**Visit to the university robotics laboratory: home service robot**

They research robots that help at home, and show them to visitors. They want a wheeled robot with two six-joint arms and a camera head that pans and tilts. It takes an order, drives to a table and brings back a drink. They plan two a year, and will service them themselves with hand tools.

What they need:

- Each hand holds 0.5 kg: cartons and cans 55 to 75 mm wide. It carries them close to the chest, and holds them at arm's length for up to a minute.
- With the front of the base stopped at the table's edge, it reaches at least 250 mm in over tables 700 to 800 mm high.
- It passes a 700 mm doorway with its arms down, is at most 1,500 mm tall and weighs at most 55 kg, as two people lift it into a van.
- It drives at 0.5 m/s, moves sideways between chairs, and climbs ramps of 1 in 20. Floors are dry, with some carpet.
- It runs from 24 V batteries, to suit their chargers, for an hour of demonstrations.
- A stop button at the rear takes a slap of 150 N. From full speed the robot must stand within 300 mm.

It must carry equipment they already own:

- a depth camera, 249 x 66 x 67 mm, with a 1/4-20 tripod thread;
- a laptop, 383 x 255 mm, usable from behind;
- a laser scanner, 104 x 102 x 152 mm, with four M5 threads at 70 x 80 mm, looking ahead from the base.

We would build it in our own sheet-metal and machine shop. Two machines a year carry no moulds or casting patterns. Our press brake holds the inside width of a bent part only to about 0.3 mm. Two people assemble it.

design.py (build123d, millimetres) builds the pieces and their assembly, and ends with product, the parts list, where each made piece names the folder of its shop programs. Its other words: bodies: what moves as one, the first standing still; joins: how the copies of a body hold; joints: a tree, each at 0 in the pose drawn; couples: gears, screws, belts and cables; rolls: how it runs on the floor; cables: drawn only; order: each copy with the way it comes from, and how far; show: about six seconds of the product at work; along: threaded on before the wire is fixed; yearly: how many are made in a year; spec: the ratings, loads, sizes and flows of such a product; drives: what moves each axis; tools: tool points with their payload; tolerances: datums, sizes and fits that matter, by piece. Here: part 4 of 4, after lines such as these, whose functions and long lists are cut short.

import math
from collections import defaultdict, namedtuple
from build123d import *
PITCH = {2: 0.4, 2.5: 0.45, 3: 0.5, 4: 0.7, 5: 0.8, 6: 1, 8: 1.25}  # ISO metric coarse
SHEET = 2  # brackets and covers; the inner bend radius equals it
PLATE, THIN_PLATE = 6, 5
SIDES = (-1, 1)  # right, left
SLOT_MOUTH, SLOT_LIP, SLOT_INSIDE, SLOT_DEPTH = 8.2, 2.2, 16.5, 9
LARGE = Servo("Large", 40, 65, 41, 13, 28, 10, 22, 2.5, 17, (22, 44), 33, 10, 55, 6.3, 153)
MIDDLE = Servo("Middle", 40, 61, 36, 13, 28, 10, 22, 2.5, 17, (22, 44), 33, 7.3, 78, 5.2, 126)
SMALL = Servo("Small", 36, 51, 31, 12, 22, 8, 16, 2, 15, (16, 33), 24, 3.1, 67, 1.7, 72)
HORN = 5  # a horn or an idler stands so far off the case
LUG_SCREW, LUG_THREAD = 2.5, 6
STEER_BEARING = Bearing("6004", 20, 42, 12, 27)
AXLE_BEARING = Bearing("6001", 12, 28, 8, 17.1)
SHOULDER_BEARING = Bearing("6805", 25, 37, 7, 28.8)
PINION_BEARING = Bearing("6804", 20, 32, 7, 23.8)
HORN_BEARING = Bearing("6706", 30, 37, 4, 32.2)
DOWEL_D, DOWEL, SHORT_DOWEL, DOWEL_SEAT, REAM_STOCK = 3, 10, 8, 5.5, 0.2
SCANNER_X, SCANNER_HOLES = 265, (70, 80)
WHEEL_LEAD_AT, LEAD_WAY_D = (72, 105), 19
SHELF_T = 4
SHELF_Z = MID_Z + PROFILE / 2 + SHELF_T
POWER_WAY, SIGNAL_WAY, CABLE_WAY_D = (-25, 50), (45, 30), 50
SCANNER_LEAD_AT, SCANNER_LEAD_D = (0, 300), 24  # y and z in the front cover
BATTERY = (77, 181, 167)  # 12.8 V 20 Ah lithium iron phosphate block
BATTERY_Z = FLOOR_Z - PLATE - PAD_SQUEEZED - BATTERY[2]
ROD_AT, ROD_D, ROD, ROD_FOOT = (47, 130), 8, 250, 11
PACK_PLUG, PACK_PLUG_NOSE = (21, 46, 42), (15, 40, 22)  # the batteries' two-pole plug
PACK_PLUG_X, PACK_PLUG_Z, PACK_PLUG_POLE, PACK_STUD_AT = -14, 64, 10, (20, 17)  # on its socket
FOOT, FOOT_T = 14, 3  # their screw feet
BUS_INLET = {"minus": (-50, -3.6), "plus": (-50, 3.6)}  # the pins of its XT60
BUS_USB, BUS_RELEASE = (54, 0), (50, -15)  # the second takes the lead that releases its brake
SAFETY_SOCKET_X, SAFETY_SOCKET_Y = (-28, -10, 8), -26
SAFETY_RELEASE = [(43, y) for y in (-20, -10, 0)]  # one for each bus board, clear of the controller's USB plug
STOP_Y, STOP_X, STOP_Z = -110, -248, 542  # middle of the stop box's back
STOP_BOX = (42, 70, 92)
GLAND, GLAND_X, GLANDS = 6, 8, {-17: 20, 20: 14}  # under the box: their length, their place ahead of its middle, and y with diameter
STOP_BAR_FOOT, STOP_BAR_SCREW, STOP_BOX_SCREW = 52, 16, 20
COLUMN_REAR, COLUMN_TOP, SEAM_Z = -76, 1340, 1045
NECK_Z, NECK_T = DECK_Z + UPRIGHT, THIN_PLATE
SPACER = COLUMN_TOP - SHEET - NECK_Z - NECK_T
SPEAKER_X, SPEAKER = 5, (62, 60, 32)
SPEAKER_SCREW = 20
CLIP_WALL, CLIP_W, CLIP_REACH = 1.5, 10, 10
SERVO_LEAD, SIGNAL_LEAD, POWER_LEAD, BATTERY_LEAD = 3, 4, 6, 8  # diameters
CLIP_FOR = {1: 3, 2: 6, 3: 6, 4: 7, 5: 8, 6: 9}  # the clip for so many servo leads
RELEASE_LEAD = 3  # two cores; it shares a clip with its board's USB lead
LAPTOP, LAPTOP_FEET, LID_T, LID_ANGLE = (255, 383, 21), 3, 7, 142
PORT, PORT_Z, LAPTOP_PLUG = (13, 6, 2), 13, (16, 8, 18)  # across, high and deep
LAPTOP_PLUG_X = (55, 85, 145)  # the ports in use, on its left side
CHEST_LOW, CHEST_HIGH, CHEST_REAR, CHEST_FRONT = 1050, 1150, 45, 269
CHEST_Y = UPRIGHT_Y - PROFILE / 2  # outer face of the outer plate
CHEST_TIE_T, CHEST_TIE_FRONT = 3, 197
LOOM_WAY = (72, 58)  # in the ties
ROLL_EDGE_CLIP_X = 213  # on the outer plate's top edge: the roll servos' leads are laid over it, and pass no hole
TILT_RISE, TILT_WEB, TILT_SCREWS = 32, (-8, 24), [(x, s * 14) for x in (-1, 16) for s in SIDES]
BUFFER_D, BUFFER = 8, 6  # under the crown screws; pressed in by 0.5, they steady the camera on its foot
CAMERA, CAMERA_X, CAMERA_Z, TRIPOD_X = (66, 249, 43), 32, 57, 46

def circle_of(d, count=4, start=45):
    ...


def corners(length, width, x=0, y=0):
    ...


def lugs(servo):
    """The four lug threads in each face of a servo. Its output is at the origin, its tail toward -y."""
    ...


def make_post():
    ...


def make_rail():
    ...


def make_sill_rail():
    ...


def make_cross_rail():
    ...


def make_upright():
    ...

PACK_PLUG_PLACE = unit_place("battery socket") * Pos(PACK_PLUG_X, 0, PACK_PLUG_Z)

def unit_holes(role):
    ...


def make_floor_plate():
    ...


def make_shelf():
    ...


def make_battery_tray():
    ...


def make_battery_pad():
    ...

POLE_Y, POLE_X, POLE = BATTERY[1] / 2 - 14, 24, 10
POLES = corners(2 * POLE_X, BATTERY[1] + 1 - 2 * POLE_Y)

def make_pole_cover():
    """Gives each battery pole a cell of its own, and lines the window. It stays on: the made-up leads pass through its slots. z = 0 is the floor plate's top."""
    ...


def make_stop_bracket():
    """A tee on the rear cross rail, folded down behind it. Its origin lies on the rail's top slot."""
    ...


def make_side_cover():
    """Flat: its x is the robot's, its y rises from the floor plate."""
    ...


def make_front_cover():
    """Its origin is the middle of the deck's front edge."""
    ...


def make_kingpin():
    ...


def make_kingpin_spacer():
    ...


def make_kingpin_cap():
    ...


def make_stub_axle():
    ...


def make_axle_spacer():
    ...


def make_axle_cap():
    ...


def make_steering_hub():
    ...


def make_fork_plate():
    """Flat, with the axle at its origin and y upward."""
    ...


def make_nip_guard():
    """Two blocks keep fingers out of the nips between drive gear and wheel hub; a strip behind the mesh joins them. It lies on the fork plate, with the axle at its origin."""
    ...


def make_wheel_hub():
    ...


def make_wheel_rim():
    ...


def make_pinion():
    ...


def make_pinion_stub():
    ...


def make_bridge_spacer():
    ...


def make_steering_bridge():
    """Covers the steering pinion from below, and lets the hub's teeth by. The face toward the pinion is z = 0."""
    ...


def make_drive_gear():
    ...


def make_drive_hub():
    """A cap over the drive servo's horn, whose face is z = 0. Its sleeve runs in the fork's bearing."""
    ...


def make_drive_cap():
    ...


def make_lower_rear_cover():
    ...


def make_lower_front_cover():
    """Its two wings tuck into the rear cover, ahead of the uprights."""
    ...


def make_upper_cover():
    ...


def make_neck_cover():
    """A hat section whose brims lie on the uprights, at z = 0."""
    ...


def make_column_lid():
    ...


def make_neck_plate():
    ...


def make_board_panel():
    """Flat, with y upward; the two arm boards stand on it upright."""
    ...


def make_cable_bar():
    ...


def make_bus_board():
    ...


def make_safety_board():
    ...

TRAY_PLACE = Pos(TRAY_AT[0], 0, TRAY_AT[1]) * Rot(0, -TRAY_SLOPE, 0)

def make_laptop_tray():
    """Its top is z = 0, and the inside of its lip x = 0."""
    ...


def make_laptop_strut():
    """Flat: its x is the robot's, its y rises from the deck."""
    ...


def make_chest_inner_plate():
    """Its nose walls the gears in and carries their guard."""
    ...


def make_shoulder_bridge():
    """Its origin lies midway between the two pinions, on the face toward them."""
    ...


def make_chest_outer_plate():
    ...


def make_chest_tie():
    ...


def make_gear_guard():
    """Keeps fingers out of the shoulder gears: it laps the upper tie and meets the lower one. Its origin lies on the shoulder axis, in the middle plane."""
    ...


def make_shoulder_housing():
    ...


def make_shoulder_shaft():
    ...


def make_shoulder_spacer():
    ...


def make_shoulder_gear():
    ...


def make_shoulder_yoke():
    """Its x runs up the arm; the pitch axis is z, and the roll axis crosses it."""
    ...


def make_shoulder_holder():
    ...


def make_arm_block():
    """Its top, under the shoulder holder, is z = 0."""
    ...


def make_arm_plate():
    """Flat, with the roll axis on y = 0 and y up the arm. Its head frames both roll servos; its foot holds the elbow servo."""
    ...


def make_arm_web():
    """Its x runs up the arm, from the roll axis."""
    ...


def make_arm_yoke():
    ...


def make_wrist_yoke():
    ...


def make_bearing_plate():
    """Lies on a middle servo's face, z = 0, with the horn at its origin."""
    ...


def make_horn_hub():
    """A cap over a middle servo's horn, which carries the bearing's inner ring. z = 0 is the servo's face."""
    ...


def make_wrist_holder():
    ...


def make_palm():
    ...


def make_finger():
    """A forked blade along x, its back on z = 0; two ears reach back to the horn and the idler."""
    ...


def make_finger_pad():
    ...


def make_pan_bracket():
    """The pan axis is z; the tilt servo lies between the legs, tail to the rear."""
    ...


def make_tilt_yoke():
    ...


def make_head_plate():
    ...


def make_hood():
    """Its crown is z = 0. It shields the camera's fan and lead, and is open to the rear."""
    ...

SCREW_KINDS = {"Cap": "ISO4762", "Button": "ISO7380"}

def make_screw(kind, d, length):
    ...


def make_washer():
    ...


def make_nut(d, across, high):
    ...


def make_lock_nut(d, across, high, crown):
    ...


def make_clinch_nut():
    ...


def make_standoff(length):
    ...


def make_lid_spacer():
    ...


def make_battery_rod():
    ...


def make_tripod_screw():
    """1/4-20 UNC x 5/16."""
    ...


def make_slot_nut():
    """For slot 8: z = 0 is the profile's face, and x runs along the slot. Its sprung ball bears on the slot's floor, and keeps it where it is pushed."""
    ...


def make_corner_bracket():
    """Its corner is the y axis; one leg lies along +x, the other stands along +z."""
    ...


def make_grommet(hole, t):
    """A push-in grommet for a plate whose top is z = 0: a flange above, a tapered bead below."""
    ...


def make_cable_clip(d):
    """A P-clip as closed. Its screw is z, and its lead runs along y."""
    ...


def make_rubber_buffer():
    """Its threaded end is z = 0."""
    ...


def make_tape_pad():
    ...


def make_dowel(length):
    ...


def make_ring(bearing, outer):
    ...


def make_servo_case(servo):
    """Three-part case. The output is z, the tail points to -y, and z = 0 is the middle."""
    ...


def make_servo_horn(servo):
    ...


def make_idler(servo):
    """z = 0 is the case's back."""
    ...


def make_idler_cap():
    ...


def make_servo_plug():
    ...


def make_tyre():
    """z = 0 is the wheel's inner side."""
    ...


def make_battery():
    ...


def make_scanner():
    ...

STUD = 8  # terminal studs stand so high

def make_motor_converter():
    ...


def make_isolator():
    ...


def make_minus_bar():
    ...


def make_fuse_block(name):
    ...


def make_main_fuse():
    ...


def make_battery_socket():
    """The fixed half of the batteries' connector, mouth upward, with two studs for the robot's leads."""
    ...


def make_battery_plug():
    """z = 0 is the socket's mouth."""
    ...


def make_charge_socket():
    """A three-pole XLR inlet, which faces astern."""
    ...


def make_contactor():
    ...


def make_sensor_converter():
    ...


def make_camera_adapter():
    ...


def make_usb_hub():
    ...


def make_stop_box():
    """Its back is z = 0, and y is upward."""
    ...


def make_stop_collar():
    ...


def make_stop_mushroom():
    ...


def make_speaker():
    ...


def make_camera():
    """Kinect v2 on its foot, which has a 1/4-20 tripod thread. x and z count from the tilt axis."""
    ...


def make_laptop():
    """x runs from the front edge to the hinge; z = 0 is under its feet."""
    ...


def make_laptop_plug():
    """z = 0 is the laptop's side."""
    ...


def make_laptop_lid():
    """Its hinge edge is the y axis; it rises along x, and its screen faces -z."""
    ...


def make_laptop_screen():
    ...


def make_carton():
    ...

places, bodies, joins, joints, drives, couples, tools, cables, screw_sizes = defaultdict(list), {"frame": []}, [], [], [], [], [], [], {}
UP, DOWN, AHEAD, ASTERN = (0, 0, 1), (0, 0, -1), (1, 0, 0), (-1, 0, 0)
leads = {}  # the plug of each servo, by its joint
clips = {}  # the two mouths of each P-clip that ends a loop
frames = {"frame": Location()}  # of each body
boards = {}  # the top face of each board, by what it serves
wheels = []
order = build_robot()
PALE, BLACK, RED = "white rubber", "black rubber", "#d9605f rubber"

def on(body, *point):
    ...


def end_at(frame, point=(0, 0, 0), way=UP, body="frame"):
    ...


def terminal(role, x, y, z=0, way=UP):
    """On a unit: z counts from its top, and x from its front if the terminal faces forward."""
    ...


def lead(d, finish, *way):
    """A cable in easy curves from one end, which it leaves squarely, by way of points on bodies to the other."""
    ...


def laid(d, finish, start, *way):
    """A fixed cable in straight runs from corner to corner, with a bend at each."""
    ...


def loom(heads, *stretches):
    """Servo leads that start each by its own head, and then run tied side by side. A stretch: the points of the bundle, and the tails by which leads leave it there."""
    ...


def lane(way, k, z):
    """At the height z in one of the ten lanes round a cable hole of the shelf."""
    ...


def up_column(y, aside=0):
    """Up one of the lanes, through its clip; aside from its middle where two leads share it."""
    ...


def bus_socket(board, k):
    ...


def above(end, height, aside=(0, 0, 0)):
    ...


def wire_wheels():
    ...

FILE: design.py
def wire_arm(s):
    name = "left" if s > 0 else "right"
    upper, elbow, forearm, wrist, palm = (f"{name} {link}" for link in ("upper arm", "elbow link", "forearm", "wrist link", "palm"))
    outer_row, inner_row = [range(6), range(6, 12)][::-s]

    def from_board(k):
        socket = bus_socket(s, k)
        return socket, above(socket, 32, (0, 0, -14))

    for k, which, z, way in ((0, "rear", 1092, []), (1, "front", 1074, [(130, s * 103, 1072)])):
        plug = leads[f"{name} shoulder pitch {which}"]
        lead(SERVO_LEAD, PALE, *from_board(inner_row[k]), (-30, s * 18, z + 30), (5, s * 55, z), (52, s * 70, z), (72, s * CHEST_Y, z), (88, s * 100, z - 2), *way, above(plug, 13, (-9, 0, -2)), plug)

    # The roll servos' pair is laid over the chest's edge, and hangs in a loop of 305 mm or more from the clip there to that on the arm's web; the raised arm takes up 285.
    x = ROLL_EDGE_CLIP_X - CLIP_REACH
    chest = [("frame", (-44, s * 12, 1165), DOWN), (-22, s * 26, 1138), (30, s * 49, 1140), *clips[f"{name} chest roll"], (172, s * 52, 1140), (x - 2, s * 59, 1145),
             *clips[f"{name} chest edge"]]
    loop = [(x - 5, s * 103, 1136), (184, s * 100, 1050), (178, s * 98, 975), on(upper, -54, -s * 14, -142), on(upper, -38, -s * 12, -96), *clips[f"{name} web"]]
    loom([from_board(k) for k in inner_row[2:4]],
         (chest + loop, [[on(upper, 10 * k - 18, s * 42, -72), on(upper, 18 * k, s * 44, -45), leads[f"{name} shoulder roll", k]] for k in SIDES]))

    # Six leads go down the arm. From clip to clip they have 460 mm at the shoulder, 170 at the elbow, 175 at the twist, 105 at the wrist pitch
    # and 180 or more at the roll; the joints' ranges take up 435, 145, 120, 80 and 130.
    x, y = LOOM_WAY[0], s * LOOM_WAY[1]
    chest = [("frame", (-46, s * 72, 1150), DOWN), (-24, s * 66, 1116), (48, s * 54, 1114), *clips[f"{name} chest loom"], ("frame", (x, y, CHEST_LOW - CHEST_TIE_T), DOWN)]
    shoulder_loop = [(78, s * 70, 960), (96, s * 90, 875), (138, s * 112, 843), on(upper, -94, -s * 28, -215), on(upper, -54, -s * 32, -122), on(upper, -26, -s * 31, -97)]
    elbow_loop = [on(upper, 22, -s * 44, -132), on(upper, 10, -s * 70, -175), on(upper, 0, -s * 58, -215)]
    twist_loop = [on(elbow, 2, -s * 40, -58), on(elbow, 40, -s * 34, -52), on(elbow, 72, -s * 18, -66), on(forearm, 60, -s * 18, -88), on(forearm, 36, -s * 24, -86)]
    wrist_loop = [on(forearm, 26, -s * 40, -130), on(forearm, 8, -s * 60, -150)]
    roll_loop = [on(wrist, 0, -s * 42, -58), on(wrist, 36, -s * 46, -56), on(wrist, 68, -s * 30, -62), on(palm, 66, -s * 4, -74), on(palm, 36, 0, -78)]
    loom([from_board(k) for k in outer_row],
         (chest + shoulder_loop + clips[upper], [[on(upper, 4, -s * 34, -140), on(upper, -32, -s * 28, -166), on(upper, -44, -s * 8, -183), leads[f"{name} elbow"]]]),
         (elbow_loop + clips[elbow], [[on(elbow, -26, -s * 32, -58), on(elbow, -60, -s * 14, -62), on(elbow, -62, s * 28, -62), on(elbow, -45, s * 42, -62), leads[f"{name} forearm twist"]]]),
         (twist_loop + clips[forearm], [[on(forearm, 36, -s * 26, -130), on(forearm, 52, -s * 10, -126), leads[f"{name} wrist pitch"]]]),
         (wrist_loop + clips[wrist], [[on(wrist, -26, -s * 32, -58), on(wrist, -60, -s * 14, -62), on(wrist, -62, s * 28, -62), on(wrist, -45, s * 42, -62), leads[f"{name} wrist roll"]]]),
         (roll_loop + clips[palm], [[on(palm, 28, k * 16, -119), on(palm, 26, k * 48, -113), on(palm, 10, k * 62, -110), leads[f"{name} {finger} finger"]] for k, finger in ((s, "outer"), (-s, "inner"))]))


def wire_head():
    socket = bus_socket(1, 5)
    lead(SERVO_LEAD, PALE, socket, above(socket, 26, (0, 3, 14)), (-10, 18, 1303), (25, 38, 1303), (54, 42, 1297), leads["head pan"])
    socket = bus_socket(-1, 11)
    lead(SERVO_LEAD, PALE, socket, above(socket, 28, (0, -8, 10)), (-36, -38, 1302), (-33, -56, 1326), (-28, -80, 1340), (5, -84, 1358), (50, -52, 1378), on("neck", -20, -18, 78), leads["head tilt"])
    # The camera's lead has a loop of 300 mm from its back to the clip on the neck plate; pan and tilt take up 220.
    rear = end_at(frames["head"], (CAMERA_X - CAMERA[0] / 2 - 8, 0, CAMERA_Z + 32), ASTERN, "head")
    lead(POWER_LEAD, "dark grey rubber", rear, on("head", -50, 4, 72), (62, 18, 1372), (72, 62, 1342), (98, 92, 1332), (120, 68, 1326), (90, 47, 1325), *clips["camera"],
         (-8, 42, 1327), (-34, 36, 1308), (-60, 8, 1270), *up_column(-10)[::-1], (40, 50, 525), (74, 88, 500), terminal("camera adapter", 0, -24))
    speaker = end_at(Pos(SPEAKER_X, SPEAKER[1] / 2 - 3, COLUMN_TOP + 14), way=(0, 1, 0))
    lead(SIGNAL_LEAD, RED, speaker, (0, 64, 1361), (-29, 82, 1347), (-34, 58, 1328), (-40, 46, 1302), (-64, 26, 1240), *up_column(10)[::-1], (70, 80, 535), (128, 122, 505), terminal("hub", 0, 10))


def wire_supply():
    def pole(x, y):
        return end_at(Pos(x * POLE_X, y * POLES[1][1], BATTERY_Z + BATTERY[2] + POLE))

    def converter(which, k):
        """Its studs: plus and minus in, minus and plus out."""
        return terminal(f"{which} converter", STUD, 30 * k - 45, -30, AHEAD)

    def fuse(role, x, k):
        return terminal(role, 18 * x, 18 * k, STUD)

    def minus(k):
        return terminal("minus bar", 0, 18 * k - 27, STUD)

    def isolator(s):
        return terminal("isolator", STUD, 14 * s, -18, AHEAD)

    def contactor(s):
        return terminal("contactor", 0, 16 * s, STUD)

    def safety(k):
        return end_at(boards["safety"], (SAFETY_SOCKET_X[k], SAFETY_SOCKET_Y, 0))

    def sensors(y):
        return terminal("sensor converter", 0, y, -20, AHEAD)

    def inlet(board, finish):
        return end_at(boards[board], (*BUS_INLET["plus" if finish == RED else "minus"], 0))

    def at(end, z):
        return *end[1][:2], z

    def arch(d, finish, start, end, z):
        laid(d, finish, start, at(start, z), at(end, z), end)

    def through_shelf(k, low, high):
        return lane(POWER_WAY, k, low), lane(POWER_WAY, k, high)

    # Each battery's plus pole goes straight to its own fuse, and the pack's two ends to its plug. The arches sink by 21 mm when the tray is wound down.
    left_fuse, right_fuse = ([terminal(f"{which} battery fuse", 0, 15 * s, STUD) for s in SIDES] for which in ("left", "right"))
    plug_plus, plug_minus = (end_at(PACK_PLUG_PLACE, (0, s * PACK_PLUG_POLE, PACK_PLUG[2])) for s in SIDES)
    socket_plus, socket_minus = (terminal("battery socket", PACK_STUD_AT[0], s * PACK_STUD_AT[1], STUD) for s in SIDES)
    arch(BATTERY_LEAD, RED, pole(1, 1), left_fuse[0], 318)
    arch(BATTERY_LEAD, RED, left_fuse[1], pole(1, -1), 332)
    arch(BATTERY_LEAD, RED, pole(-1, -1), right_fuse[1], 318)
    arch(BATTERY_LEAD, RED, right_fuse[0], plug_plus, 370)
    laid(BATTERY_LEAD, BLACK, pole(-1, 1), at(pole(-1, 1), 275), (-12, -20, 370), at(plug_minus, 370), plug_minus)
    laid(BATTERY_LEAD, RED, socket_plus, at(socket_plus, 285), (26, -92, 350), (4, 28, 356), *through_shelf(4, 390, isolator(1)[1][2]), isolator(1))
    laid(BATTERY_LEAD, BLACK, socket_minus, at(socket_minus, 285), (-42, -120, 360), *through_shelf(8, 405, 494), at(minus(2), 494), minus(2))
    laid(BATTERY_LEAD, RED, isolator(-1), above(isolator(-1), 27), (*above(isolator(-1), 27)[1][:2], 536), at(contactor(-1), 536), contactor(-1))
    arch(BATTERY_LEAD, RED, contactor(1), fuse("motor fuses", -1, 1), 536)

    # One converter for each bus board.
    for s, which, lanes, z in ((-1, "right", (3, 7, 6, 5), 502), (1, "left", (2, 9, 0, 1), 514)):
        feeds = fuse("motor fuses", 1, (s - 1) // 2), minus(2 - s)
        for k, (finish, way) in enumerate(zip((RED, BLACK, BLACK, RED), lanes)):
            stud = converter(which, k)
            rise = above(stud, 21), (*above(stud, 21)[1][:2], 356)
            if k < 2:
                laid(POWER_LEAD, finish, stud, *rise, *through_shelf(way, 405, z - 14 * k), at(feeds[k], z - 14 * k), feeds[k])
            else:
                end = inlet(s, finish)
                laid(POWER_LEAD, finish, stud, *rise, *through_shelf(way, 405, 480), *up_column(s * 40 + 20 * k - 50), above(end, 40), end)
    feed, studs = fuse("motor fuses", 1, 1), [converter("wheel", k) for k in range(4)]
    laid(POWER_LEAD, RED, feed, at(feed, 545), (30, -90, 525), above(studs[0], 45), studs[0])
    laid(POWER_LEAD, BLACK, studs[1], above(studs[1], 22), at(minus(0), 480), minus(0))
    for k, finish, over in ((2, BLACK, (30, -66, 540)), (3, RED, (40, -40, 490))):
        end = inlet("wheels", finish)
        laid(POWER_LEAD, finish, studs[k], above(studs[k], 30), over, at(end, over[2]), end)

    # The branches that stay on: charging, sensors and the safety board.
    charge = [terminal("charge socket", STUD, s * 10, -20, AHEAD) for s in SIDES]
    laid(SIGNAL_LEAD, RED, charge[0], above(charge[0], 14), (-100, 104, 481), (-72, 94, 472), above(isolator(1), 24), isolator(1))
    laid(SIGNAL_LEAD, BLACK, charge[1], above(charge[1], 14), (-101, 149, 525), (-50, 20, 525), at(minus(2), 510), minus(2))
    feed = fuse("fuses", -1, 1)
    laid(POWER_LEAD, RED, isolator(-1), above(isolator(-1), 20), (-46, 18, 500), at(feed, 500), feed)
    feed = fuse("fuses", 1, 0)
    laid(SIGNAL_LEAD, RED, feed, at(feed, 494), (158, -115, 494), above(sensors(15), 16), sensors(15))
    laid(SIGNAL_LEAD, BLACK, minus(0), at(minus(0), 486), (40, -100, 486), (158, -125, 486), above(sensors(5), 16), sensors(5))
    arch(SIGNAL_LEAD, RED, fuse("fuses", 1, -1), safety(2), 500)
    arch(SIGNAL_LEAD, BLACK, minus(0), safety(2), 492)
    bond = end_at(Pos(*unit_holes("minus bar")[0], SHELF_Z + FOOT_T + 4))  # bonds the frame to the minus pole
    arch(SIGNAL_LEAD, BLACK, minus(1), bond, 480)
    for s, finish in zip(SIDES, (RED, BLACK)):
        coil = terminal("contactor", STUD, 8 * s, -20, AHEAD)
        laid(SIGNAL_LEAD, finish, safety(1), at(safety(1), 506 + 3 * s), (5, 60, 530 + 3 * s), (*above(coil, 15)[1][:2], 520), above(coil, 15), coil)

    stop = Pos(STOP_X - STOP_BOX[0] / 2 + GLAND_X, STOP_Y, STOP_Z - STOP_BOX[2] / 2 - GLAND)
    for y, z in ((-22, 462), (-12, 448)):
        lead(SIGNAL_LEAD, RED, end_at(stop, (0, y, 0), DOWN), (-240, -160, z + 4), (-205, -205, z - 4), (-178, -207, z), (-163, -198, z), (-150, -178, z), (-90, -178, z + 8), (-38, -170, z + 34), safety(0))
    lead(SIGNAL_LEAD + 1, PALE, end_at(stop, (0, 20, 0), DOWN), (-272, -30, 420), (-280, 0, 335), (-285, -50, 285), (-260, -115, 285), (-195, -110, 300), (-110, -100, 355), (0, -20, 385),
         lane(SIGNAL_WAY, 6, 420), lane(SIGNAL_WAY, 6, 470), (5, -40, 535), (-16, -140, 510), safety(0))

    for y, role, port, z in ((-5, "camera adapter", 0, 522), (-15, "hub", -30, 528)):
        end = terminal(role, 0, port)
        laid(SIGNAL_LEAD, BLACK, sensors(y), above(sensors(y), 16), (158, -130 + y, z), at(end, z), end)
    usb = end_at(boards["wheels"], (*BUS_USB, 0))
    arch(SIGNAL_LEAD, BLACK, terminal("hub", 0, -20), usb, 500)
    for s, port in ((-1, -10), (1, 0)):
        usb, hub = end_at(boards[s], (*BUS_USB, 0)), terminal("hub", 0, port)
        laid(SIGNAL_LEAD, BLACK, hub, at(hub, 547), (10, s * 68.5, 547), *up_column(s * 70, -s * RELEASE_LEAD / 2)[1:], (-62, s * 58, 1150), above(usb, 55), usb)
    arch(SIGNAL_LEAD, BLACK, terminal("hub", 0, 20), end_at(boards["safety"], (20, 17, 0)), 534)

    # While the contactor's coil is fed, a lead to each bus board holds its brake off.
    sources = [end_at(boards["safety"], (*socket, 0)) for socket in SAFETY_RELEASE]
    arch(RELEASE_LEAD, BLACK, sources[2], end_at(boards["wheels"], (*BUS_RELEASE, 0)), 482)
    for s, source in zip(SIDES, sources):
        end = end_at(boards[s], (*BUS_RELEASE, 0))
        laid(RELEASE_LEAD, BLACK, source, at(source, 552 + 3 * s), (10, s * 72, 552 + 3 * s), *up_column(s * 70, s * SIGNAL_LEAD / 2)[1:], (-66, s * 66, 1150), above(end, 60), end)

    def scanner(y):
        """Over the front converter, and down behind the cover."""
        return (170, y, 375), (180, y, 330), end_at(Pos(SCANNER_X - 52, y, SCANNER_LEAD_AT[1]), way=ASTERN)

    over, behind, end = scanner(-4)
    laid(SIGNAL_LEAD, BLACK, sensors(-25), above(sensors(-25), 16), (158, -155, 510), lane(SIGNAL_WAY, 8, 510), lane(SIGNAL_WAY, 8, 375), (180, -4, 375), above(end, 33), end)
    routes = ([(-150, 80, 540), (-60, 85, 552), (110, 140, 520), terminal("hub", 0, 30)], [(-150, 70, 535), (-50, 78, 546), (60, 132, 515), terminal("camera adapter", 0, 24)],
              [(-70, 30, 552), (15, 36, 510), lane(SIGNAL_WAY, 4, 460), lane(SIGNAL_WAY, 4, 420), (90, 20, 380), *scanner(4)])
    for x, z, route in zip(LAPTOP_PLUG_X, (432, 455, 510), routes):
        port = end_at(TRAY_PLACE, (x, LAPTOP[1] / 2 + LAPTOP_PLUG[2], PORT_Z), (0, 1, 0))
        lead(SIGNAL_LEAD + 1, BLACK, port, above(port, 22, (-12, 0, -22)), (-335 + 0.45 * x, 200, 600), (-322 + 0.45 * x, 175, z + 45), (-285 + 0.3 * x, 150, z), (-215, 70, z + 35), *route)


wire_wheels()
for side in SIDES:
    wire_arm(side)
wire_head()
wire_supply()


def copies(piece, shape):
    return [place * shape for place in places[piece]]


def screw_copies(piece):
    return copies(piece, make_screw(*screw_sizes[piece]))


if __name__ == "__main__":
    assembly = Compound(children=[
        *copies("Floor plate", make_floor_plate()),  # Floor plate
        *copies("Sill rail", make_sill_rail()),  # Sill rail
        *copies("Battery pad", make_battery_pad()),  # Battery pad
        *copies("Battery tray", make_battery_tray()),  # Battery tray
        *copies("Pole cover", make_pole_cover()),  # Pole cover
        *copies("Post", make_post()),  # Post
        *copies("Pinion", make_pinion()),  # Pinion
        *copies("Steering bridge", make_steering_bridge()),  # Steering bridge
        *copies("Pinion stub", make_pinion_stub()),  # Pinion stub
        *copies("Bridge spacer", make_bridge_spacer()),  # Bridge spacer
        *copies("Steering hub", make_steering_hub()),  # Steering hub
        *copies("Kingpin", make_kingpin()),  # Kingpin
        *copies("Kingpin spacer", make_kingpin_spacer()),  # Kingpin spacer
        *copies("Kingpin cap", make_kingpin_cap()),  # Kingpin cap
        *copies("Wheel hub", make_wheel_hub()),  # Wheel hub
        *copies("Stub axle", make_stub_axle()),  # Stub axle
        *copies("Axle spacer", make_axle_spacer()),  # Axle spacer
        *copies("Fork plate", make_fork_plate()),  # Fork plate
        *copies("Nip guard", make_nip_guard()),  # Nip guard
        *copies("Axle cap", make_axle_cap()),  # Axle cap
        *copies("Drive gear", make_drive_gear()),  # Drive gear
        *copies("Drive hub", make_drive_hub()),  # Drive hub
        *copies("Drive cap", make_drive_cap()),  # Drive cap
        *copies("Wheel rim", make_wheel_rim()),  # Wheel rim
        *copies("Rail", make_rail()),  # Rail
        *copies("Shelf", make_shelf()),  # Shelf
        *copies("Bus board", make_bus_board()),  # Bus board
        *copies("Safety board", make_safety_board()),  # Safety board
        *copies("Cross rail", make_cross_rail()),  # Cross rail
        *copies("Upright", make_upright()),  # Upright
        *copies("Shoulder housing", make_shoulder_housing()),  # Shoulder housing
        *copies("Shoulder shaft", make_shoulder_shaft()),  # Shoulder shaft
        *copies("Shoulder spacer", make_shoulder_spacer()),  # Shoulder spacer
        *copies("Chest outer plate", make_chest_outer_plate()),  # Chest outer plate
        *copies("Chest inner plate", make_chest_inner_plate()),  # Chest inner plate
        *copies("Shoulder gear", make_shoulder_gear()),  # Shoulder gear
        *copies("Shoulder bridge", make_shoulder_bridge()),  # Shoulder bridge
        *copies("Shoulder yoke", make_shoulder_yoke()),  # Shoulder yoke
        *copies("Chest tie", make_chest_tie()),  # Chest tie
        *copies("Gear guard", make_gear_guard()),  # Gear guard
        *copies("Cable bar", make_cable_bar()),  # Cable bar
        *copies("Board panel", make_board_panel()),  # Board panel
        *copies("Neck cover", make_neck_cover()),  # Neck cover
        *copies("Neck plate", make_neck_plate()),  # Neck plate
        *copies("Pan bracket", make_pan_bracket()),  # Pan bracket
        *copies("Horn hub", make_horn_hub()),  # Horn hub
        *copies("Head plate", make_head_plate()),  # Head plate
        *copies("Tilt yoke", make_tilt_yoke()),  # Tilt yoke
        *copies("Hood", make_hood()),  # Hood
        *copies("Lower rear cover", make_lower_rear_cover()),  # Lower rear cover
        *copies("Upper cover", make_upper_cover()),  # Upper cover
        *copies("Lower front cover", make_lower_front_cover()),  # Lower front cover
        *copies("Column lid", make_column_lid()),  # Column lid
        *copies("Front cover", make_front_cover()),  # Front cover
        *copies("Side cover", make_side_cover()),  # Side cover
        *copies("Stop bracket", make_stop_bracket()),  # Stop bracket
        *copies("Laptop strut", make_laptop_strut()),  # Laptop strut
        *copies("Laptop tray", make_laptop_tray()),  # Laptop tray
        *copies("Arm block", make_arm_block()),  # Arm block
        *copies("Shoulder holder", make_shoulder_holder()),  # Shoulder holder
        *copies("Arm plate", make_arm_plate()),  # Arm plate
        *copies("Arm web", make_arm_web()),  # Arm web
        *copies("Arm yoke", make_arm_yoke()),  # Arm yoke
        *copies("Wrist yoke", make_wrist_yoke()),  # Wrist yoke
        *copies("Bearing plate", make_bearing_plate()),  # Bearing plate
        *copies("Wrist holder", make_wrist_holder()),  # Wrist holder
        *copies("Palm", make_palm()),  # Palm
        *copies("Finger", make_finger()),  # Finger
        *copies("Finger pad", make_finger_pad()),  # Finger pad
        *copies("Grommet 19x6", make_grommet(LEAD_WAY_D, PLATE)),  # Grommet 19x6
        *copies("Grommet 19x3", make_grommet(LEAD_WAY_D, CHEST_TIE_T)),  # Grommet 19x3
        *copies("Main fuse", make_main_fuse()),  # Main fuse
        *copies("Battery socket", make_battery_socket()),  # Battery socket
        *copies("Battery plug", make_battery_plug()),  # Battery plug
        *copies("Charge socket", make_charge_socket()),  # Charge socket

        *copies("Slot nut", make_slot_nut()),  # Slot nut
        *copies("Scanner", make_scanner()),  # Scanner
        *copies("Battery rod", make_battery_rod()),  # Battery rod
        *copies("Nut M8", make_nut(8, 13, 6.8)),  # Nut M8
        *copies("Washer M8", make_washer()),  # Washer M8
        *copies("Battery", make_battery()),  # Battery
        *copies("Lock nut M8", make_lock_nut(8, 13, 6.8, 2.4)),  # Lock nut M8
        *copies("Large servo", make_servo_case(LARGE)),  # Large servo
        *copies("Large horn", make_servo_horn(LARGE)),  # Large horn
        *copies("Servo plug", make_servo_plug()),  # Servo plug
        *copies("Steering bearing outer ring", make_ring(STEER_BEARING, outer=True)),  # Steering bearing outer ring
        *copies("Steering bearing inner ring", make_ring(STEER_BEARING, outer=False)),  # Steering bearing inner ring
        *copies("Axle bearing outer ring", make_ring(AXLE_BEARING, outer=True)),  # Axle bearing outer ring
        *copies("Axle bearing inner ring", make_ring(AXLE_BEARING, outer=False)),  # Axle bearing inner ring
        *copies("Pinion bearing outer ring", make_ring(PINION_BEARING, outer=True)),  # Pinion bearing outer ring
        *copies("Pinion bearing inner ring", make_ring(PINION_BEARING, outer=False)),  # Pinion bearing inner ring
        *copies("Horn bearing outer ring", make_ring(HORN_BEARING, outer=True)),  # Horn bearing outer ring
        *copies("Horn bearing inner ring", make_ring(HORN_BEARING, outer=False)),  # Horn bearing inner ring
        *copies("Lock nut M6", make_lock_nut(6, 10, 5.2, 1.8)),  # Lock nut M6
        *copies("Tyre", make_tyre()),  # Tyre
        *copies("Grommet 50x4", make_grommet(CABLE_WAY_D, SHELF_T)),  # Grommet 50x4
        *copies("Standoff M3x10", make_standoff(10)),  # Standoff M3x10
        *copies("Motor converter", make_motor_converter()),  # Motor converter
        *copies("Isolator", make_isolator()),  # Isolator
        *copies("Fuse block", make_fuse_block("Fuse block")),  # Fuse block
        *copies("Motor fuse block", make_fuse_block("Motor fuse block")),  # Motor fuse block
        *copies("Minus bar", make_minus_bar()),  # Minus bar
        *copies("Contactor", make_contactor()),  # Contactor
        *copies("Sensor converter", make_sensor_converter()),  # Sensor converter
        *copies("Camera adapter", make_camera_adapter()),  # Camera adapter
        *copies("USB hub", make_usb_hub()),  # USB hub
        *copies("Shoulder bearing outer ring", make_ring(SHOULDER_BEARING, outer=True)),  # Shoulder bearing outer ring
        *copies("Shoulder bearing inner ring", make_ring(SHOULDER_BEARING, outer=False)),  # Shoulder bearing inner ring
        *copies("Dowel", make_dowel(DOWEL)),  # Dowel
        *copies("Short dowel", make_dowel(SHORT_DOWEL)),  # Short dowel
        *copies("Corner bracket", make_corner_bracket()),  # Corner bracket
        *copies("Cable clip 3", make_cable_clip(3)),  # Cable clip 3
        *copies("Cable clip 4", make_cable_clip(4)),  # Cable clip 4
        *copies("Cable clip 6", make_cable_clip(6)),  # Cable clip 6
        *copies("Cable clip 7", make_cable_clip(7)),  # Cable clip 7
        *copies("Cable clip 8", make_cable_clip(8)),  # Cable clip 8
        *copies("Cable clip 9", make_cable_clip(9)),  # Cable clip 9
        *copies("Standoff M3x8", make_standoff(8)),  # Standoff M3x8
        *copies("Grommet 50x5", make_grommet(CABLE_WAY_D, NECK_T)),  # Grommet 50x5
        *copies("Middle servo", make_servo_case(MIDDLE)),  # Middle servo
        *copies("Middle horn", make_servo_horn(MIDDLE)),  # Middle horn
        *copies("Clinch nut M3", make_clinch_nut()),  # Clinch nut M3
        *copies("Nut M3", make_nut(3, 5.5, 2.4)),  # Nut M3
        *copies("Camera", make_camera()),  # Camera
        *copies("Tripod screw", make_tripod_screw()),  # Tripod screw
        *copies("Rubber buffer", make_rubber_buffer()),  # Rubber buffer
        *copies("Tape pad", make_tape_pad()),  # Tape pad
        *copies("Lid spacer", make_lid_spacer()),  # Lid spacer
        *copies("Speaker", make_speaker()),  # Speaker
        *copies("Stop box", make_stop_box()),  # Stop box
        *copies("Stop collar", make_stop_collar()),  # Stop collar
        *copies("Stop mushroom", make_stop_mushroom()),  # Stop mushroom
        *copies("Laptop", make_laptop()),  # Laptop
        *copies("Laptop lid", make_laptop_lid()),  # Laptop lid
        *copies("Laptop screen", make_laptop_screen()),  # Laptop screen
        *copies("Laptop plug", make_laptop_plug()),  # Laptop plug
        *copies("Small servo", make_servo_case(SMALL)),  # Small servo
        *copies("Small horn", make_servo_horn(SMALL)),  # Small horn
        *copies("Large idler", make_idler(LARGE)),  # Large idler
        *copies("Large idler cap", make_idler_cap()),  # Large idler cap
        *copies("Small idler", make_idler(SMALL)),  # Small idler
        *copies("Small idler cap", make_idler_cap()),  # Small idler cap
        *copies("Carton", make_carton()),  # Carton
        *screw_copies("Button screw M2.5x6"),  # Button screw M2.5x6
        *screw_copies("Button screw M2.5x8"),  # Button screw M2.5x8
        *screw_copies("Button screw M2.5x10"),  # Button screw M2.5x10
        *screw_copies("Button screw M3x5"),  # Button screw M3x5
        *screw_copies("Button screw M3x6"),  # Button screw M3x6
        *screw_copies("Button screw M3x8"),  # Button screw M3x8
        *screw_copies("Button screw M4x8"),  # Button screw M4x8
        *screw_copies("Button screw M4x12"),  # Button screw M4x12
        *screw_copies("Button screw M4x16"),  # Button screw M4x16
        *screw_copies("Button screw M4x22"),  # Button screw M4x22
        *screw_copies("Button screw M4x25"),  # Button screw M4x25
        *screw_copies("Button screw M5x12"),  # Button screw M5x12
        *screw_copies("Button screw M5x16"),  # Button screw M5x16
        *screw_copies("Button screw M6x10"),  # Button screw M6x10
        *screw_copies("Button screw M6x12"),  # Button screw M6x12
        *screw_copies("Button screw M6x14"),  # Button screw M6x14
        *screw_copies("Button screw M8x20"),  # Button screw M8x20
        *screw_copies("Cap screw M2x6"),  # Cap screw M2x6
        *screw_copies("Cap screw M2.5x16"),  # Cap screw M2.5x16
        *screw_copies("Cap screw M3x10"),  # Cap screw M3x10
        *screw_copies("Cap screw M4x8"),  # Cap screw M4x8
        *screw_copies("Cap screw M4x12"),  # Cap screw M4x12
        *screw_copies("Cap screw M4x20"),  # Cap screw M4x20
        *screw_copies("Cap screw M6x12"),  # Cap screw M6x12
        *screw_copies("Cap screw M6x60"),  # Cap screw M6x60
        *screw_copies("Cap screw M8x80"),  # Cap screw M8x80
    ])


def made(material, finish, *names):
    return {name: {"folder": name.lower().replace(" ", "_"), "material": material, "finish": finish} for name in names}


def bought(name, finish, material, grams, **more):
    return {"bought": name, "finish": finish, "material": material, "grams": grams, **more}


def thread(d, points, z0, z1, male=False, pitch=None):
    return [{"male": male, "d": d, "pitch": pitch or PITCH[d], "from": [x, y, z0], "to": [x, y, z1]} for x, y in points]


def servo_pieces(servo, model):
    name, face = f"Dynamixel {model} bus servo 14.8 V {servo.amps} A, {servo.stall} N m, with encoder and driver", servo.thick / 2
    return {f"{servo.name} servo": bought(name, "black plastic", "PA6-GF30", servo.grams - 8,
                                          threads=thread(LUG_SCREW, lugs(servo), face, face - LUG_THREAD) + thread(LUG_SCREW, lugs(servo), -face, LUG_THREAD - face)
                                          + thread(3, [(0, 0)], -face, LUG_THREAD - face)),
            f"{servo.name} horn": bought(name, "aluminium", "aluminium 6061-T6", 8, threads=thread(servo.screw, circle_of(servo.circle, 8), face + HORN, face + 0.2))}


def idler_pieces(servo, model, grams):
    name = f"Robotis {model} idler set: disc, ball bearing and cap"
    return {f"{servo.name} idler": bought(name, "aluminium", "aluminium 6061-T6", grams, threads=thread(servo.screw, circle_of(servo.circle, 8), HORN, 0.2)),
            f"{servo.name} idler cap": bought(name, "aluminium", "aluminium 6061-T6", 1)}


LAPTOP_NAME, STOP_NAME = "laptop computer 15.6 inch", "emergency stop station, latching 40 mm mushroom, 2 NC 24 V 6 A"

product = {
    "name": "Wheeled dual-arm home service robot",
    "yearly": 2,
    "pieces": {
        **made("aluminium 6063-T6", "aluminium", "Post", "Rail", "Sill rail", "Cross rail", "Upright"),
        **made("aluminium 6061-T6", "aluminium", "Floor plate", "Shelf", "Fork plate", "Neck plate", "Chest inner plate", "Chest outer plate", "Chest tie", "Shoulder housing",
               "Shoulder spacer", "Kingpin spacer", "Axle spacer", "Arm block", "Arm plate", "Wheel rim", "Cable bar", "Steering bridge", "Shoulder bridge",
               "Bridge spacer", "Bearing plate"),
        **made("aluminium 6061-T6", "black paint", "Laptop strut"),
        **made("aluminium 5052-H32", "aluminium", "Battery tray", "Stop bracket", "Board panel", "Shoulder yoke", "Shoulder holder", "Arm yoke", "Wrist holder", "Palm", "Finger",
               "Pan bracket", "Tilt yoke", "Head plate", "Gear guard", "Wrist yoke", "Arm web"),
        **made("aluminium 5052-H32", "black paint", "Laptop tray"),
        **made("aluminium 7075-T6", "aluminium", "Steering hub", "Wheel hub", "Shoulder gear", "Horn hub", "Drive hub"),
        **made("steel C45", "blackened steel", "Kingpin", "Kingpin cap", "Stub axle", "Axle cap", "Pinion", "Pinion stub", "Shoulder shaft"),
        **made("steel DC01", "blackened steel", "Drive cap"),
        **made("acetal (POM)", "black plastic", "Drive gear"),
        **made("PETG", "black plastic", "Pole cover", "Nip guard"),
        **made("ABS", "#23262a plastic", "Side cover", "Front cover", "Lower rear cover", "Lower front cover", "Upper cover", "Neck cover", "Column lid", "Hood"),
        **made("rubber", "grey rubber", "Finger pad"),
        **made("foam", "black rubber", "Battery pad"),
        **made("FR4", "green plastic", "Bus board", "Safety board"),
        **servo_pieces(LARGE, "MX-106R"), **servo_pieces(MIDDLE, "MX-64R"), **servo_pieces(SMALL, "MX-28R"),
        **idler_pieces(LARGE, "HN05-I101", 8), **idler_pieces(SMALL, "HN07-I101", 5),
        **{piece: {"bought": f"{SCREW_KINDS[kind]} M{d}x{length}", "finish": "blackened steel" if (kind, d) == ("Button", 6) else "zinc steel"} for piece, (kind, d, length) in screw_sizes.items()},
        **{f"{name} bearing {ring} ring": {"bought": f"BEARING {bearing.name}"}
           for name, bearing in (("Steering", STEER_BEARING), ("Axle", AXLE_BEARING), ("Shoulder", SHOULDER_BEARING), ("Pinion", PINION_BEARING)) for ring in ("inner", "outer")},
        **{f"Horn bearing {ring} ring": bought(f"thin deep-groove ball bearing {HORN_BEARING.name}-2RS, 30 x 37 x 4", "steel", "bearing steel 100Cr6", 4) for ring in ("inner", "outer")},
        "Nut M3": {"bought": "ISO4032 M3"},
        "Nut M8": {"bought": "ISO4032 M8"},
        "Lock nut M8": {"bought": "ISO7040 M8"},
        "Washer M8": {"bought": "ISO7089 M8"},
        "Dowel": {"bought": f"ISO2338 {DOWEL_D}x{DOWEL}"},
        "Short dowel": {"bought": f"ISO2338 {DOWEL_D}x{SHORT_DOWEL}"},
        "Lock nut M6": {"bought": "ISO7040 M6"},
        "Clinch nut M3": {"bought": "CLINCH M3"},
        "Standoff M3x8": {"bought": "STANDOFF M3x8"},
        "Standoff M3x10": {"bought": "STANDOFF M3x10"},
        "Battery rod": {"bought": f"ROD M{ROD_D}x{ROD}"},
        "Slot nut": bought("slot nut M6 with sprung ball, for slot 8", "zinc steel", "mild steel S235", 7, threads=thread(6, [(0, 0)], -0.7, -SLOT_LIP - 4.5)),
        "Corner bracket": bought("cast corner bracket 28 x 28 for profile 30", "aluminium", "aluminium A380", 20),
        "Lid spacer": bought("hexagon spacer M3 x 20, male and female", "brass", "brass C360", 4, threads=thread(3, [(0, 0)], 0, -6, True) + thread(3, [(0, 0)], SPACER, SPACER - 9)),
        "Tripod screw": bought("button head screw 1/4-20 UNC x 5/16", "zinc steel", "bolt steel 23MnB4", 4, threads=thread(6.35, [(0, 0)], 0, -8, True, 1.27)),
        **{f"Grommet {hole}x{t}": bought(f"push-in rubber grommet for a {hole} mm hole in {t} mm plate", "black rubber", "rubber", hole // 12)
           for hole, t in ((LEAD_WAY_D, PLATE), (LEAD_WAY_D, CHEST_TIE_T), (CABLE_WAY_D, SHELF_T), (CABLE_WAY_D, NECK_T))},
        **{f"Cable clip {d}": bought(f"nylon P-clip for a {d} mm cable", "white plastic", "PA6", 0.7) for d in sorted({SIGNAL_LEAD, *CLIP_FOR.values()})},
        "Rubber buffer": bought("rubber buffer 8 x 6 with an M3 insert", "black rubber", "rubber", 1, threads=thread(3, [(0, 0)], 0, BUFFER - 2)),
        "Tape pad": bought("self-adhesive hook-and-loop pad 50 x 20, both halves", "black plastic", "PA6", 1),
        "Servo plug": bought("keyed plug housing Molex 5264, 4 ways", "white plastic", "PA6", 0.5),
        "Tyre": bought("solid rubber tyre 130 x 32 for a 96 mm rim", "#a4a6a6 rubber", "rubber", 230),
        "Battery": bought("lithium iron phosphate battery 12.8 V 20 Ah with guard circuit, for two in series", "#d8dadb plastic", "ABS", 2500),
        "Scanner": bought("planar laser scanner SICK LMS100, 12 V 8 W", "dark grey paint", "aluminium A380", 1100, threads=thread(5, corners(*SCANNER_HOLES), 0, 10)),
        "Motor converter": bought("DC-DC converter 24 V to 14.8 V 60 A", "black paint", "aluminium A380", 2200),
        "Isolator": bought("battery isolator switch 48 V 200 A", "black plastic", "PA6-GF30", 190),
        "Fuse block": bought("covered fuse block 32 V, three ways on one input, with fuses of 10 A and 3 A", "black plastic", "PBT-GF30", 110),
        "Motor fuse block": bought("covered fuse block 32 V, three ways on one input, with three fuses of 50 A", "black plastic", "PBT-GF30", 110),
        "Minus bar": bought("covered bus bar 150 A with four studs", "black plastic", "PBT-GF30", 90),
        "Main fuse": bought("MIDI fuse 125 A 32 V in its covered holder", "black plastic", "PBT-GF30", 50),
        "Battery socket": bought("keyed two-pole battery socket 120 A, Anderson SB120 kind, on a foot with two covered studs", "#b3261e plastic", "PC", 110),
        "Battery plug": bought("keyed two-pole battery plug 120 A, Anderson SB120 kind", "#b3261e plastic", "PC", 70),
        "Charge socket": bought("charging inlet XLR 3-pole 24 V in a box with a 10 A fuse", "black plastic", "ABS", 80),
        "Contactor": bought("DC contactor 150 A, coil 24 V 0.3 A that drops out at 6 V", "black plastic", "PBT-GF30", 400),
        "Sensor converter": bought("DC-DC converter 24 V to 12 V 10 A", "aluminium", "aluminium A380", 270),
        "Camera adapter": bought("Kinect v2 adapter, 12 V 32 W, USB 3", "black plastic", "ABS", 120),
        "USB hub": bought("powered USB hub, 7 ports, 12 V", "black plastic", "ABS", 110),
        "Stop box": bought(STOP_NAME, "#e6e2cf plastic", "ABS", 130, threads=thread(4, [(0, s * STOP_BOX_SCREW) for s in SIDES], 0, 13)),
        "Stop collar": bought(STOP_NAME, "chrome", "zinc", 45),
        "Stop mushroom": bought(STOP_NAME, "#d8322c plastic", "ABS", 15),
        "Speaker": bought("USB loudspeaker 5 V 3 W", "black plastic", "ABS", 110, threads=thread(3, [(0, s * SPEAKER_SCREW) for s in SIDES], 0, 8)),
        "Camera": bought("colour and depth camera Kinect v2 with microphones, 12 V 16 W", "black plastic", "ABS", 970,
                         threads=thread(6.35, [(TRIPOD_X, 0)], TILT_RISE + SHEET, TILT_RISE + SHEET + 8, pitch=1.27)),
        "Laptop": bought(LAPTOP_NAME, "#3a3b3d plastic", "PC-ABS", 1800),
        "Laptop lid": bought(LAPTOP_NAME, "#3a3b3d plastic", "PC-ABS", 300),
        "Laptop screen": bought(LAPTOP_NAME, "#6a6c6e plastic", "glass", 300),
        "Laptop plug": bought("moulded plug of a USB or network lead", "black plastic", "PVC", 4),
        "Carton": bought("carton of biscuits", "white paint", "card", 120, prop=True),
    },
    "bodies": bodies,
    "joins": joins,
    # Each shoulder shaft is screwed up with its gear and its yoke on the bench, and the pin holes are reamed through both pieces to the press size.
    # Taken apart, those of gear and yoke are opened to the slip size. The three are match-marked, and stay a set.
    "tolerances": {"together": [["Shoulder shaft", "Shoulder gear"], ["Shoulder shaft", "Shoulder yoke"]]},
    # Ranges are the controller's, which also keeps the hands off the base and the head; fingers stop on what they grip.
    # Beyond 60 degrees of pan, it lets the head tilt only 30 degrees down, to keep the camera off the column's lid.
    "joints": joints,
    "couples": couples,
    # Held at arm's length it takes 3.4 N m at the elbow, 6.8 at the shoulder roll and 1.6 at the wrist: over rated, a third of stall at most.
    # The elbow servo then makes 11 W, and its 153 g warm from 40 to 70 C in about five minutes; the controller reads that, and draws the arm in first.
    "drives": drives,
    "tools": tools,
    "rolls": {"along": [1, 0, 0], "wheels": wheels},
    # 24 V, 20 Ah: two batteries in series, each with a 125 A fuse at its plus pole -> two-pole plug -> isolator. The 8 mm leads are 16 mm2, the 6 mm leads 6 mm2 silicone wire.
    #   The charge socket has its own 10 A fuse, and works with the isolator open. One lead bonds the frame to minus, on the robot's side of the plug.
    # 14.8 V, three rails of 60 A: isolator -> contactor -> three 50 A fuses -> a motor converter and a bus board (XT60, 60 A for a short time) for each.
    #   Wheels: four steering and four drive servos, 10 A at rated torque, 50.4 A with all stalled.
    #   Each arm with one neck servo (pan on the left, tilt on the right): 11 A at rated torque, 55.7 A with all stalled.
    #   Every servo has its own driver and encoder, and its own socket, resettable 3 A fuse and 3 mm lead (ground, 14.8 V, the RS-485 pair; AWG 22).
    #   No current passes through one servo to the next. A lead carries 1.3 A at rated torque, the elbow's 2.2 A at arm's length; the servo's plug bears 3 A.
    #   The converters take nothing back. Each bus board's chopper loads its rail with 2.2 ohm from 15.5 V on: that takes 7 A, against 4.7 A at most
    #   from a 0.3 s halt at top speed, and keeps the rail under 15.7 V. A suppressor diode takes spikes.
    # 12 V, 10 A: isolator -> 10 A fuse -> sensor converter -> scanner 0.7 A, camera adapter 2.7 A, USB hub 2 A. The hub serves the four boards and the speaker.
    # Stop: isolator -> 3 A fuse -> safety board -> both contacts of the stop button in series (the red pair and the pale lead) -> contactor coil, 0.3 A.
    #   If the laptop falls silent, each servo's own bus watchdog halts it and holds it under power; the contactor stays in.
    #   The button gives a stop of category 1, and leaves the sensors on. For 1 s the coil lives on the safety board's capacitors: all axes ramp to rest
    #   in 0.3 s, and the wheels are steered into an X, in which the base can't roll down a ramp. Then the board cuts all drives; should it fail to,
    #   the capacitors are empty after about 1.3 s. On a low battery the controller first sets down its load, parks the arms and steers the X.
    #   The coil's voltage also goes to each bus board (3 mm lead, 3 mA). Once it is gone, the board loads its rail with 0.47 ohm, by a gate supply of its own,
    #   and the motors brake as generators at any speed over 0.07 m/s, or 31 deg/s at a horn. Cut at top speed without the ramp, the base runs on 0.15 m.
    #   These servos have no holding brake: the arms then sink to their hanging pose, and the fingers go slack. With 0.5 kg at arm's length the elbow,
    #   the fastest joint, sinks at 70 to 82 deg/s (gears that yield 45 to 60 %), under its driven speed.
    # The laptop runs on its own battery; its leads go to the hub, the camera adapter and the scanner.
    "cables": cables,
    "order": order,
    "show": [
        {"move": {"roll": 300, "head tilt": -25, "head pan": 20}, "seconds": 1},
        {"move": {"right shoulder pitch": 35, "right elbow": -30, "right wrist pitch": -75, "left shoulder pitch": 40, "left shoulder roll": 30, "left elbow": 70,
                  "left inner finger": 35}, "seconds": 1.5},
        {"move": {"left forearm twist": 90, "left wrist pitch": -30, "left wrist roll": -120, "left inner finger": 0, "left outer finger": -35, "head pan": 45,
                  "right shoulder roll": 25}, "seconds": 1},
        {"move": {"front left steering": -45, "rear right steering": -45, "front right steering": 45, "rear left steering": 45, "head tilt": 0, "head pan": 0,
                  "right forearm twist": 40, "right wrist roll": -40}, "seconds": 1},
        {"move": {joint["name"]: 0 for joint in joints if "range" in joint}, "seconds": 1.5},
    ],
    "spec": {"grams": 55000, "size": [None, None, 1500], "volts": 24,
             "loads": [{"on": "Stop mushroom-1", "newtons": 150, "way": [1, 0, 0]}]},
}
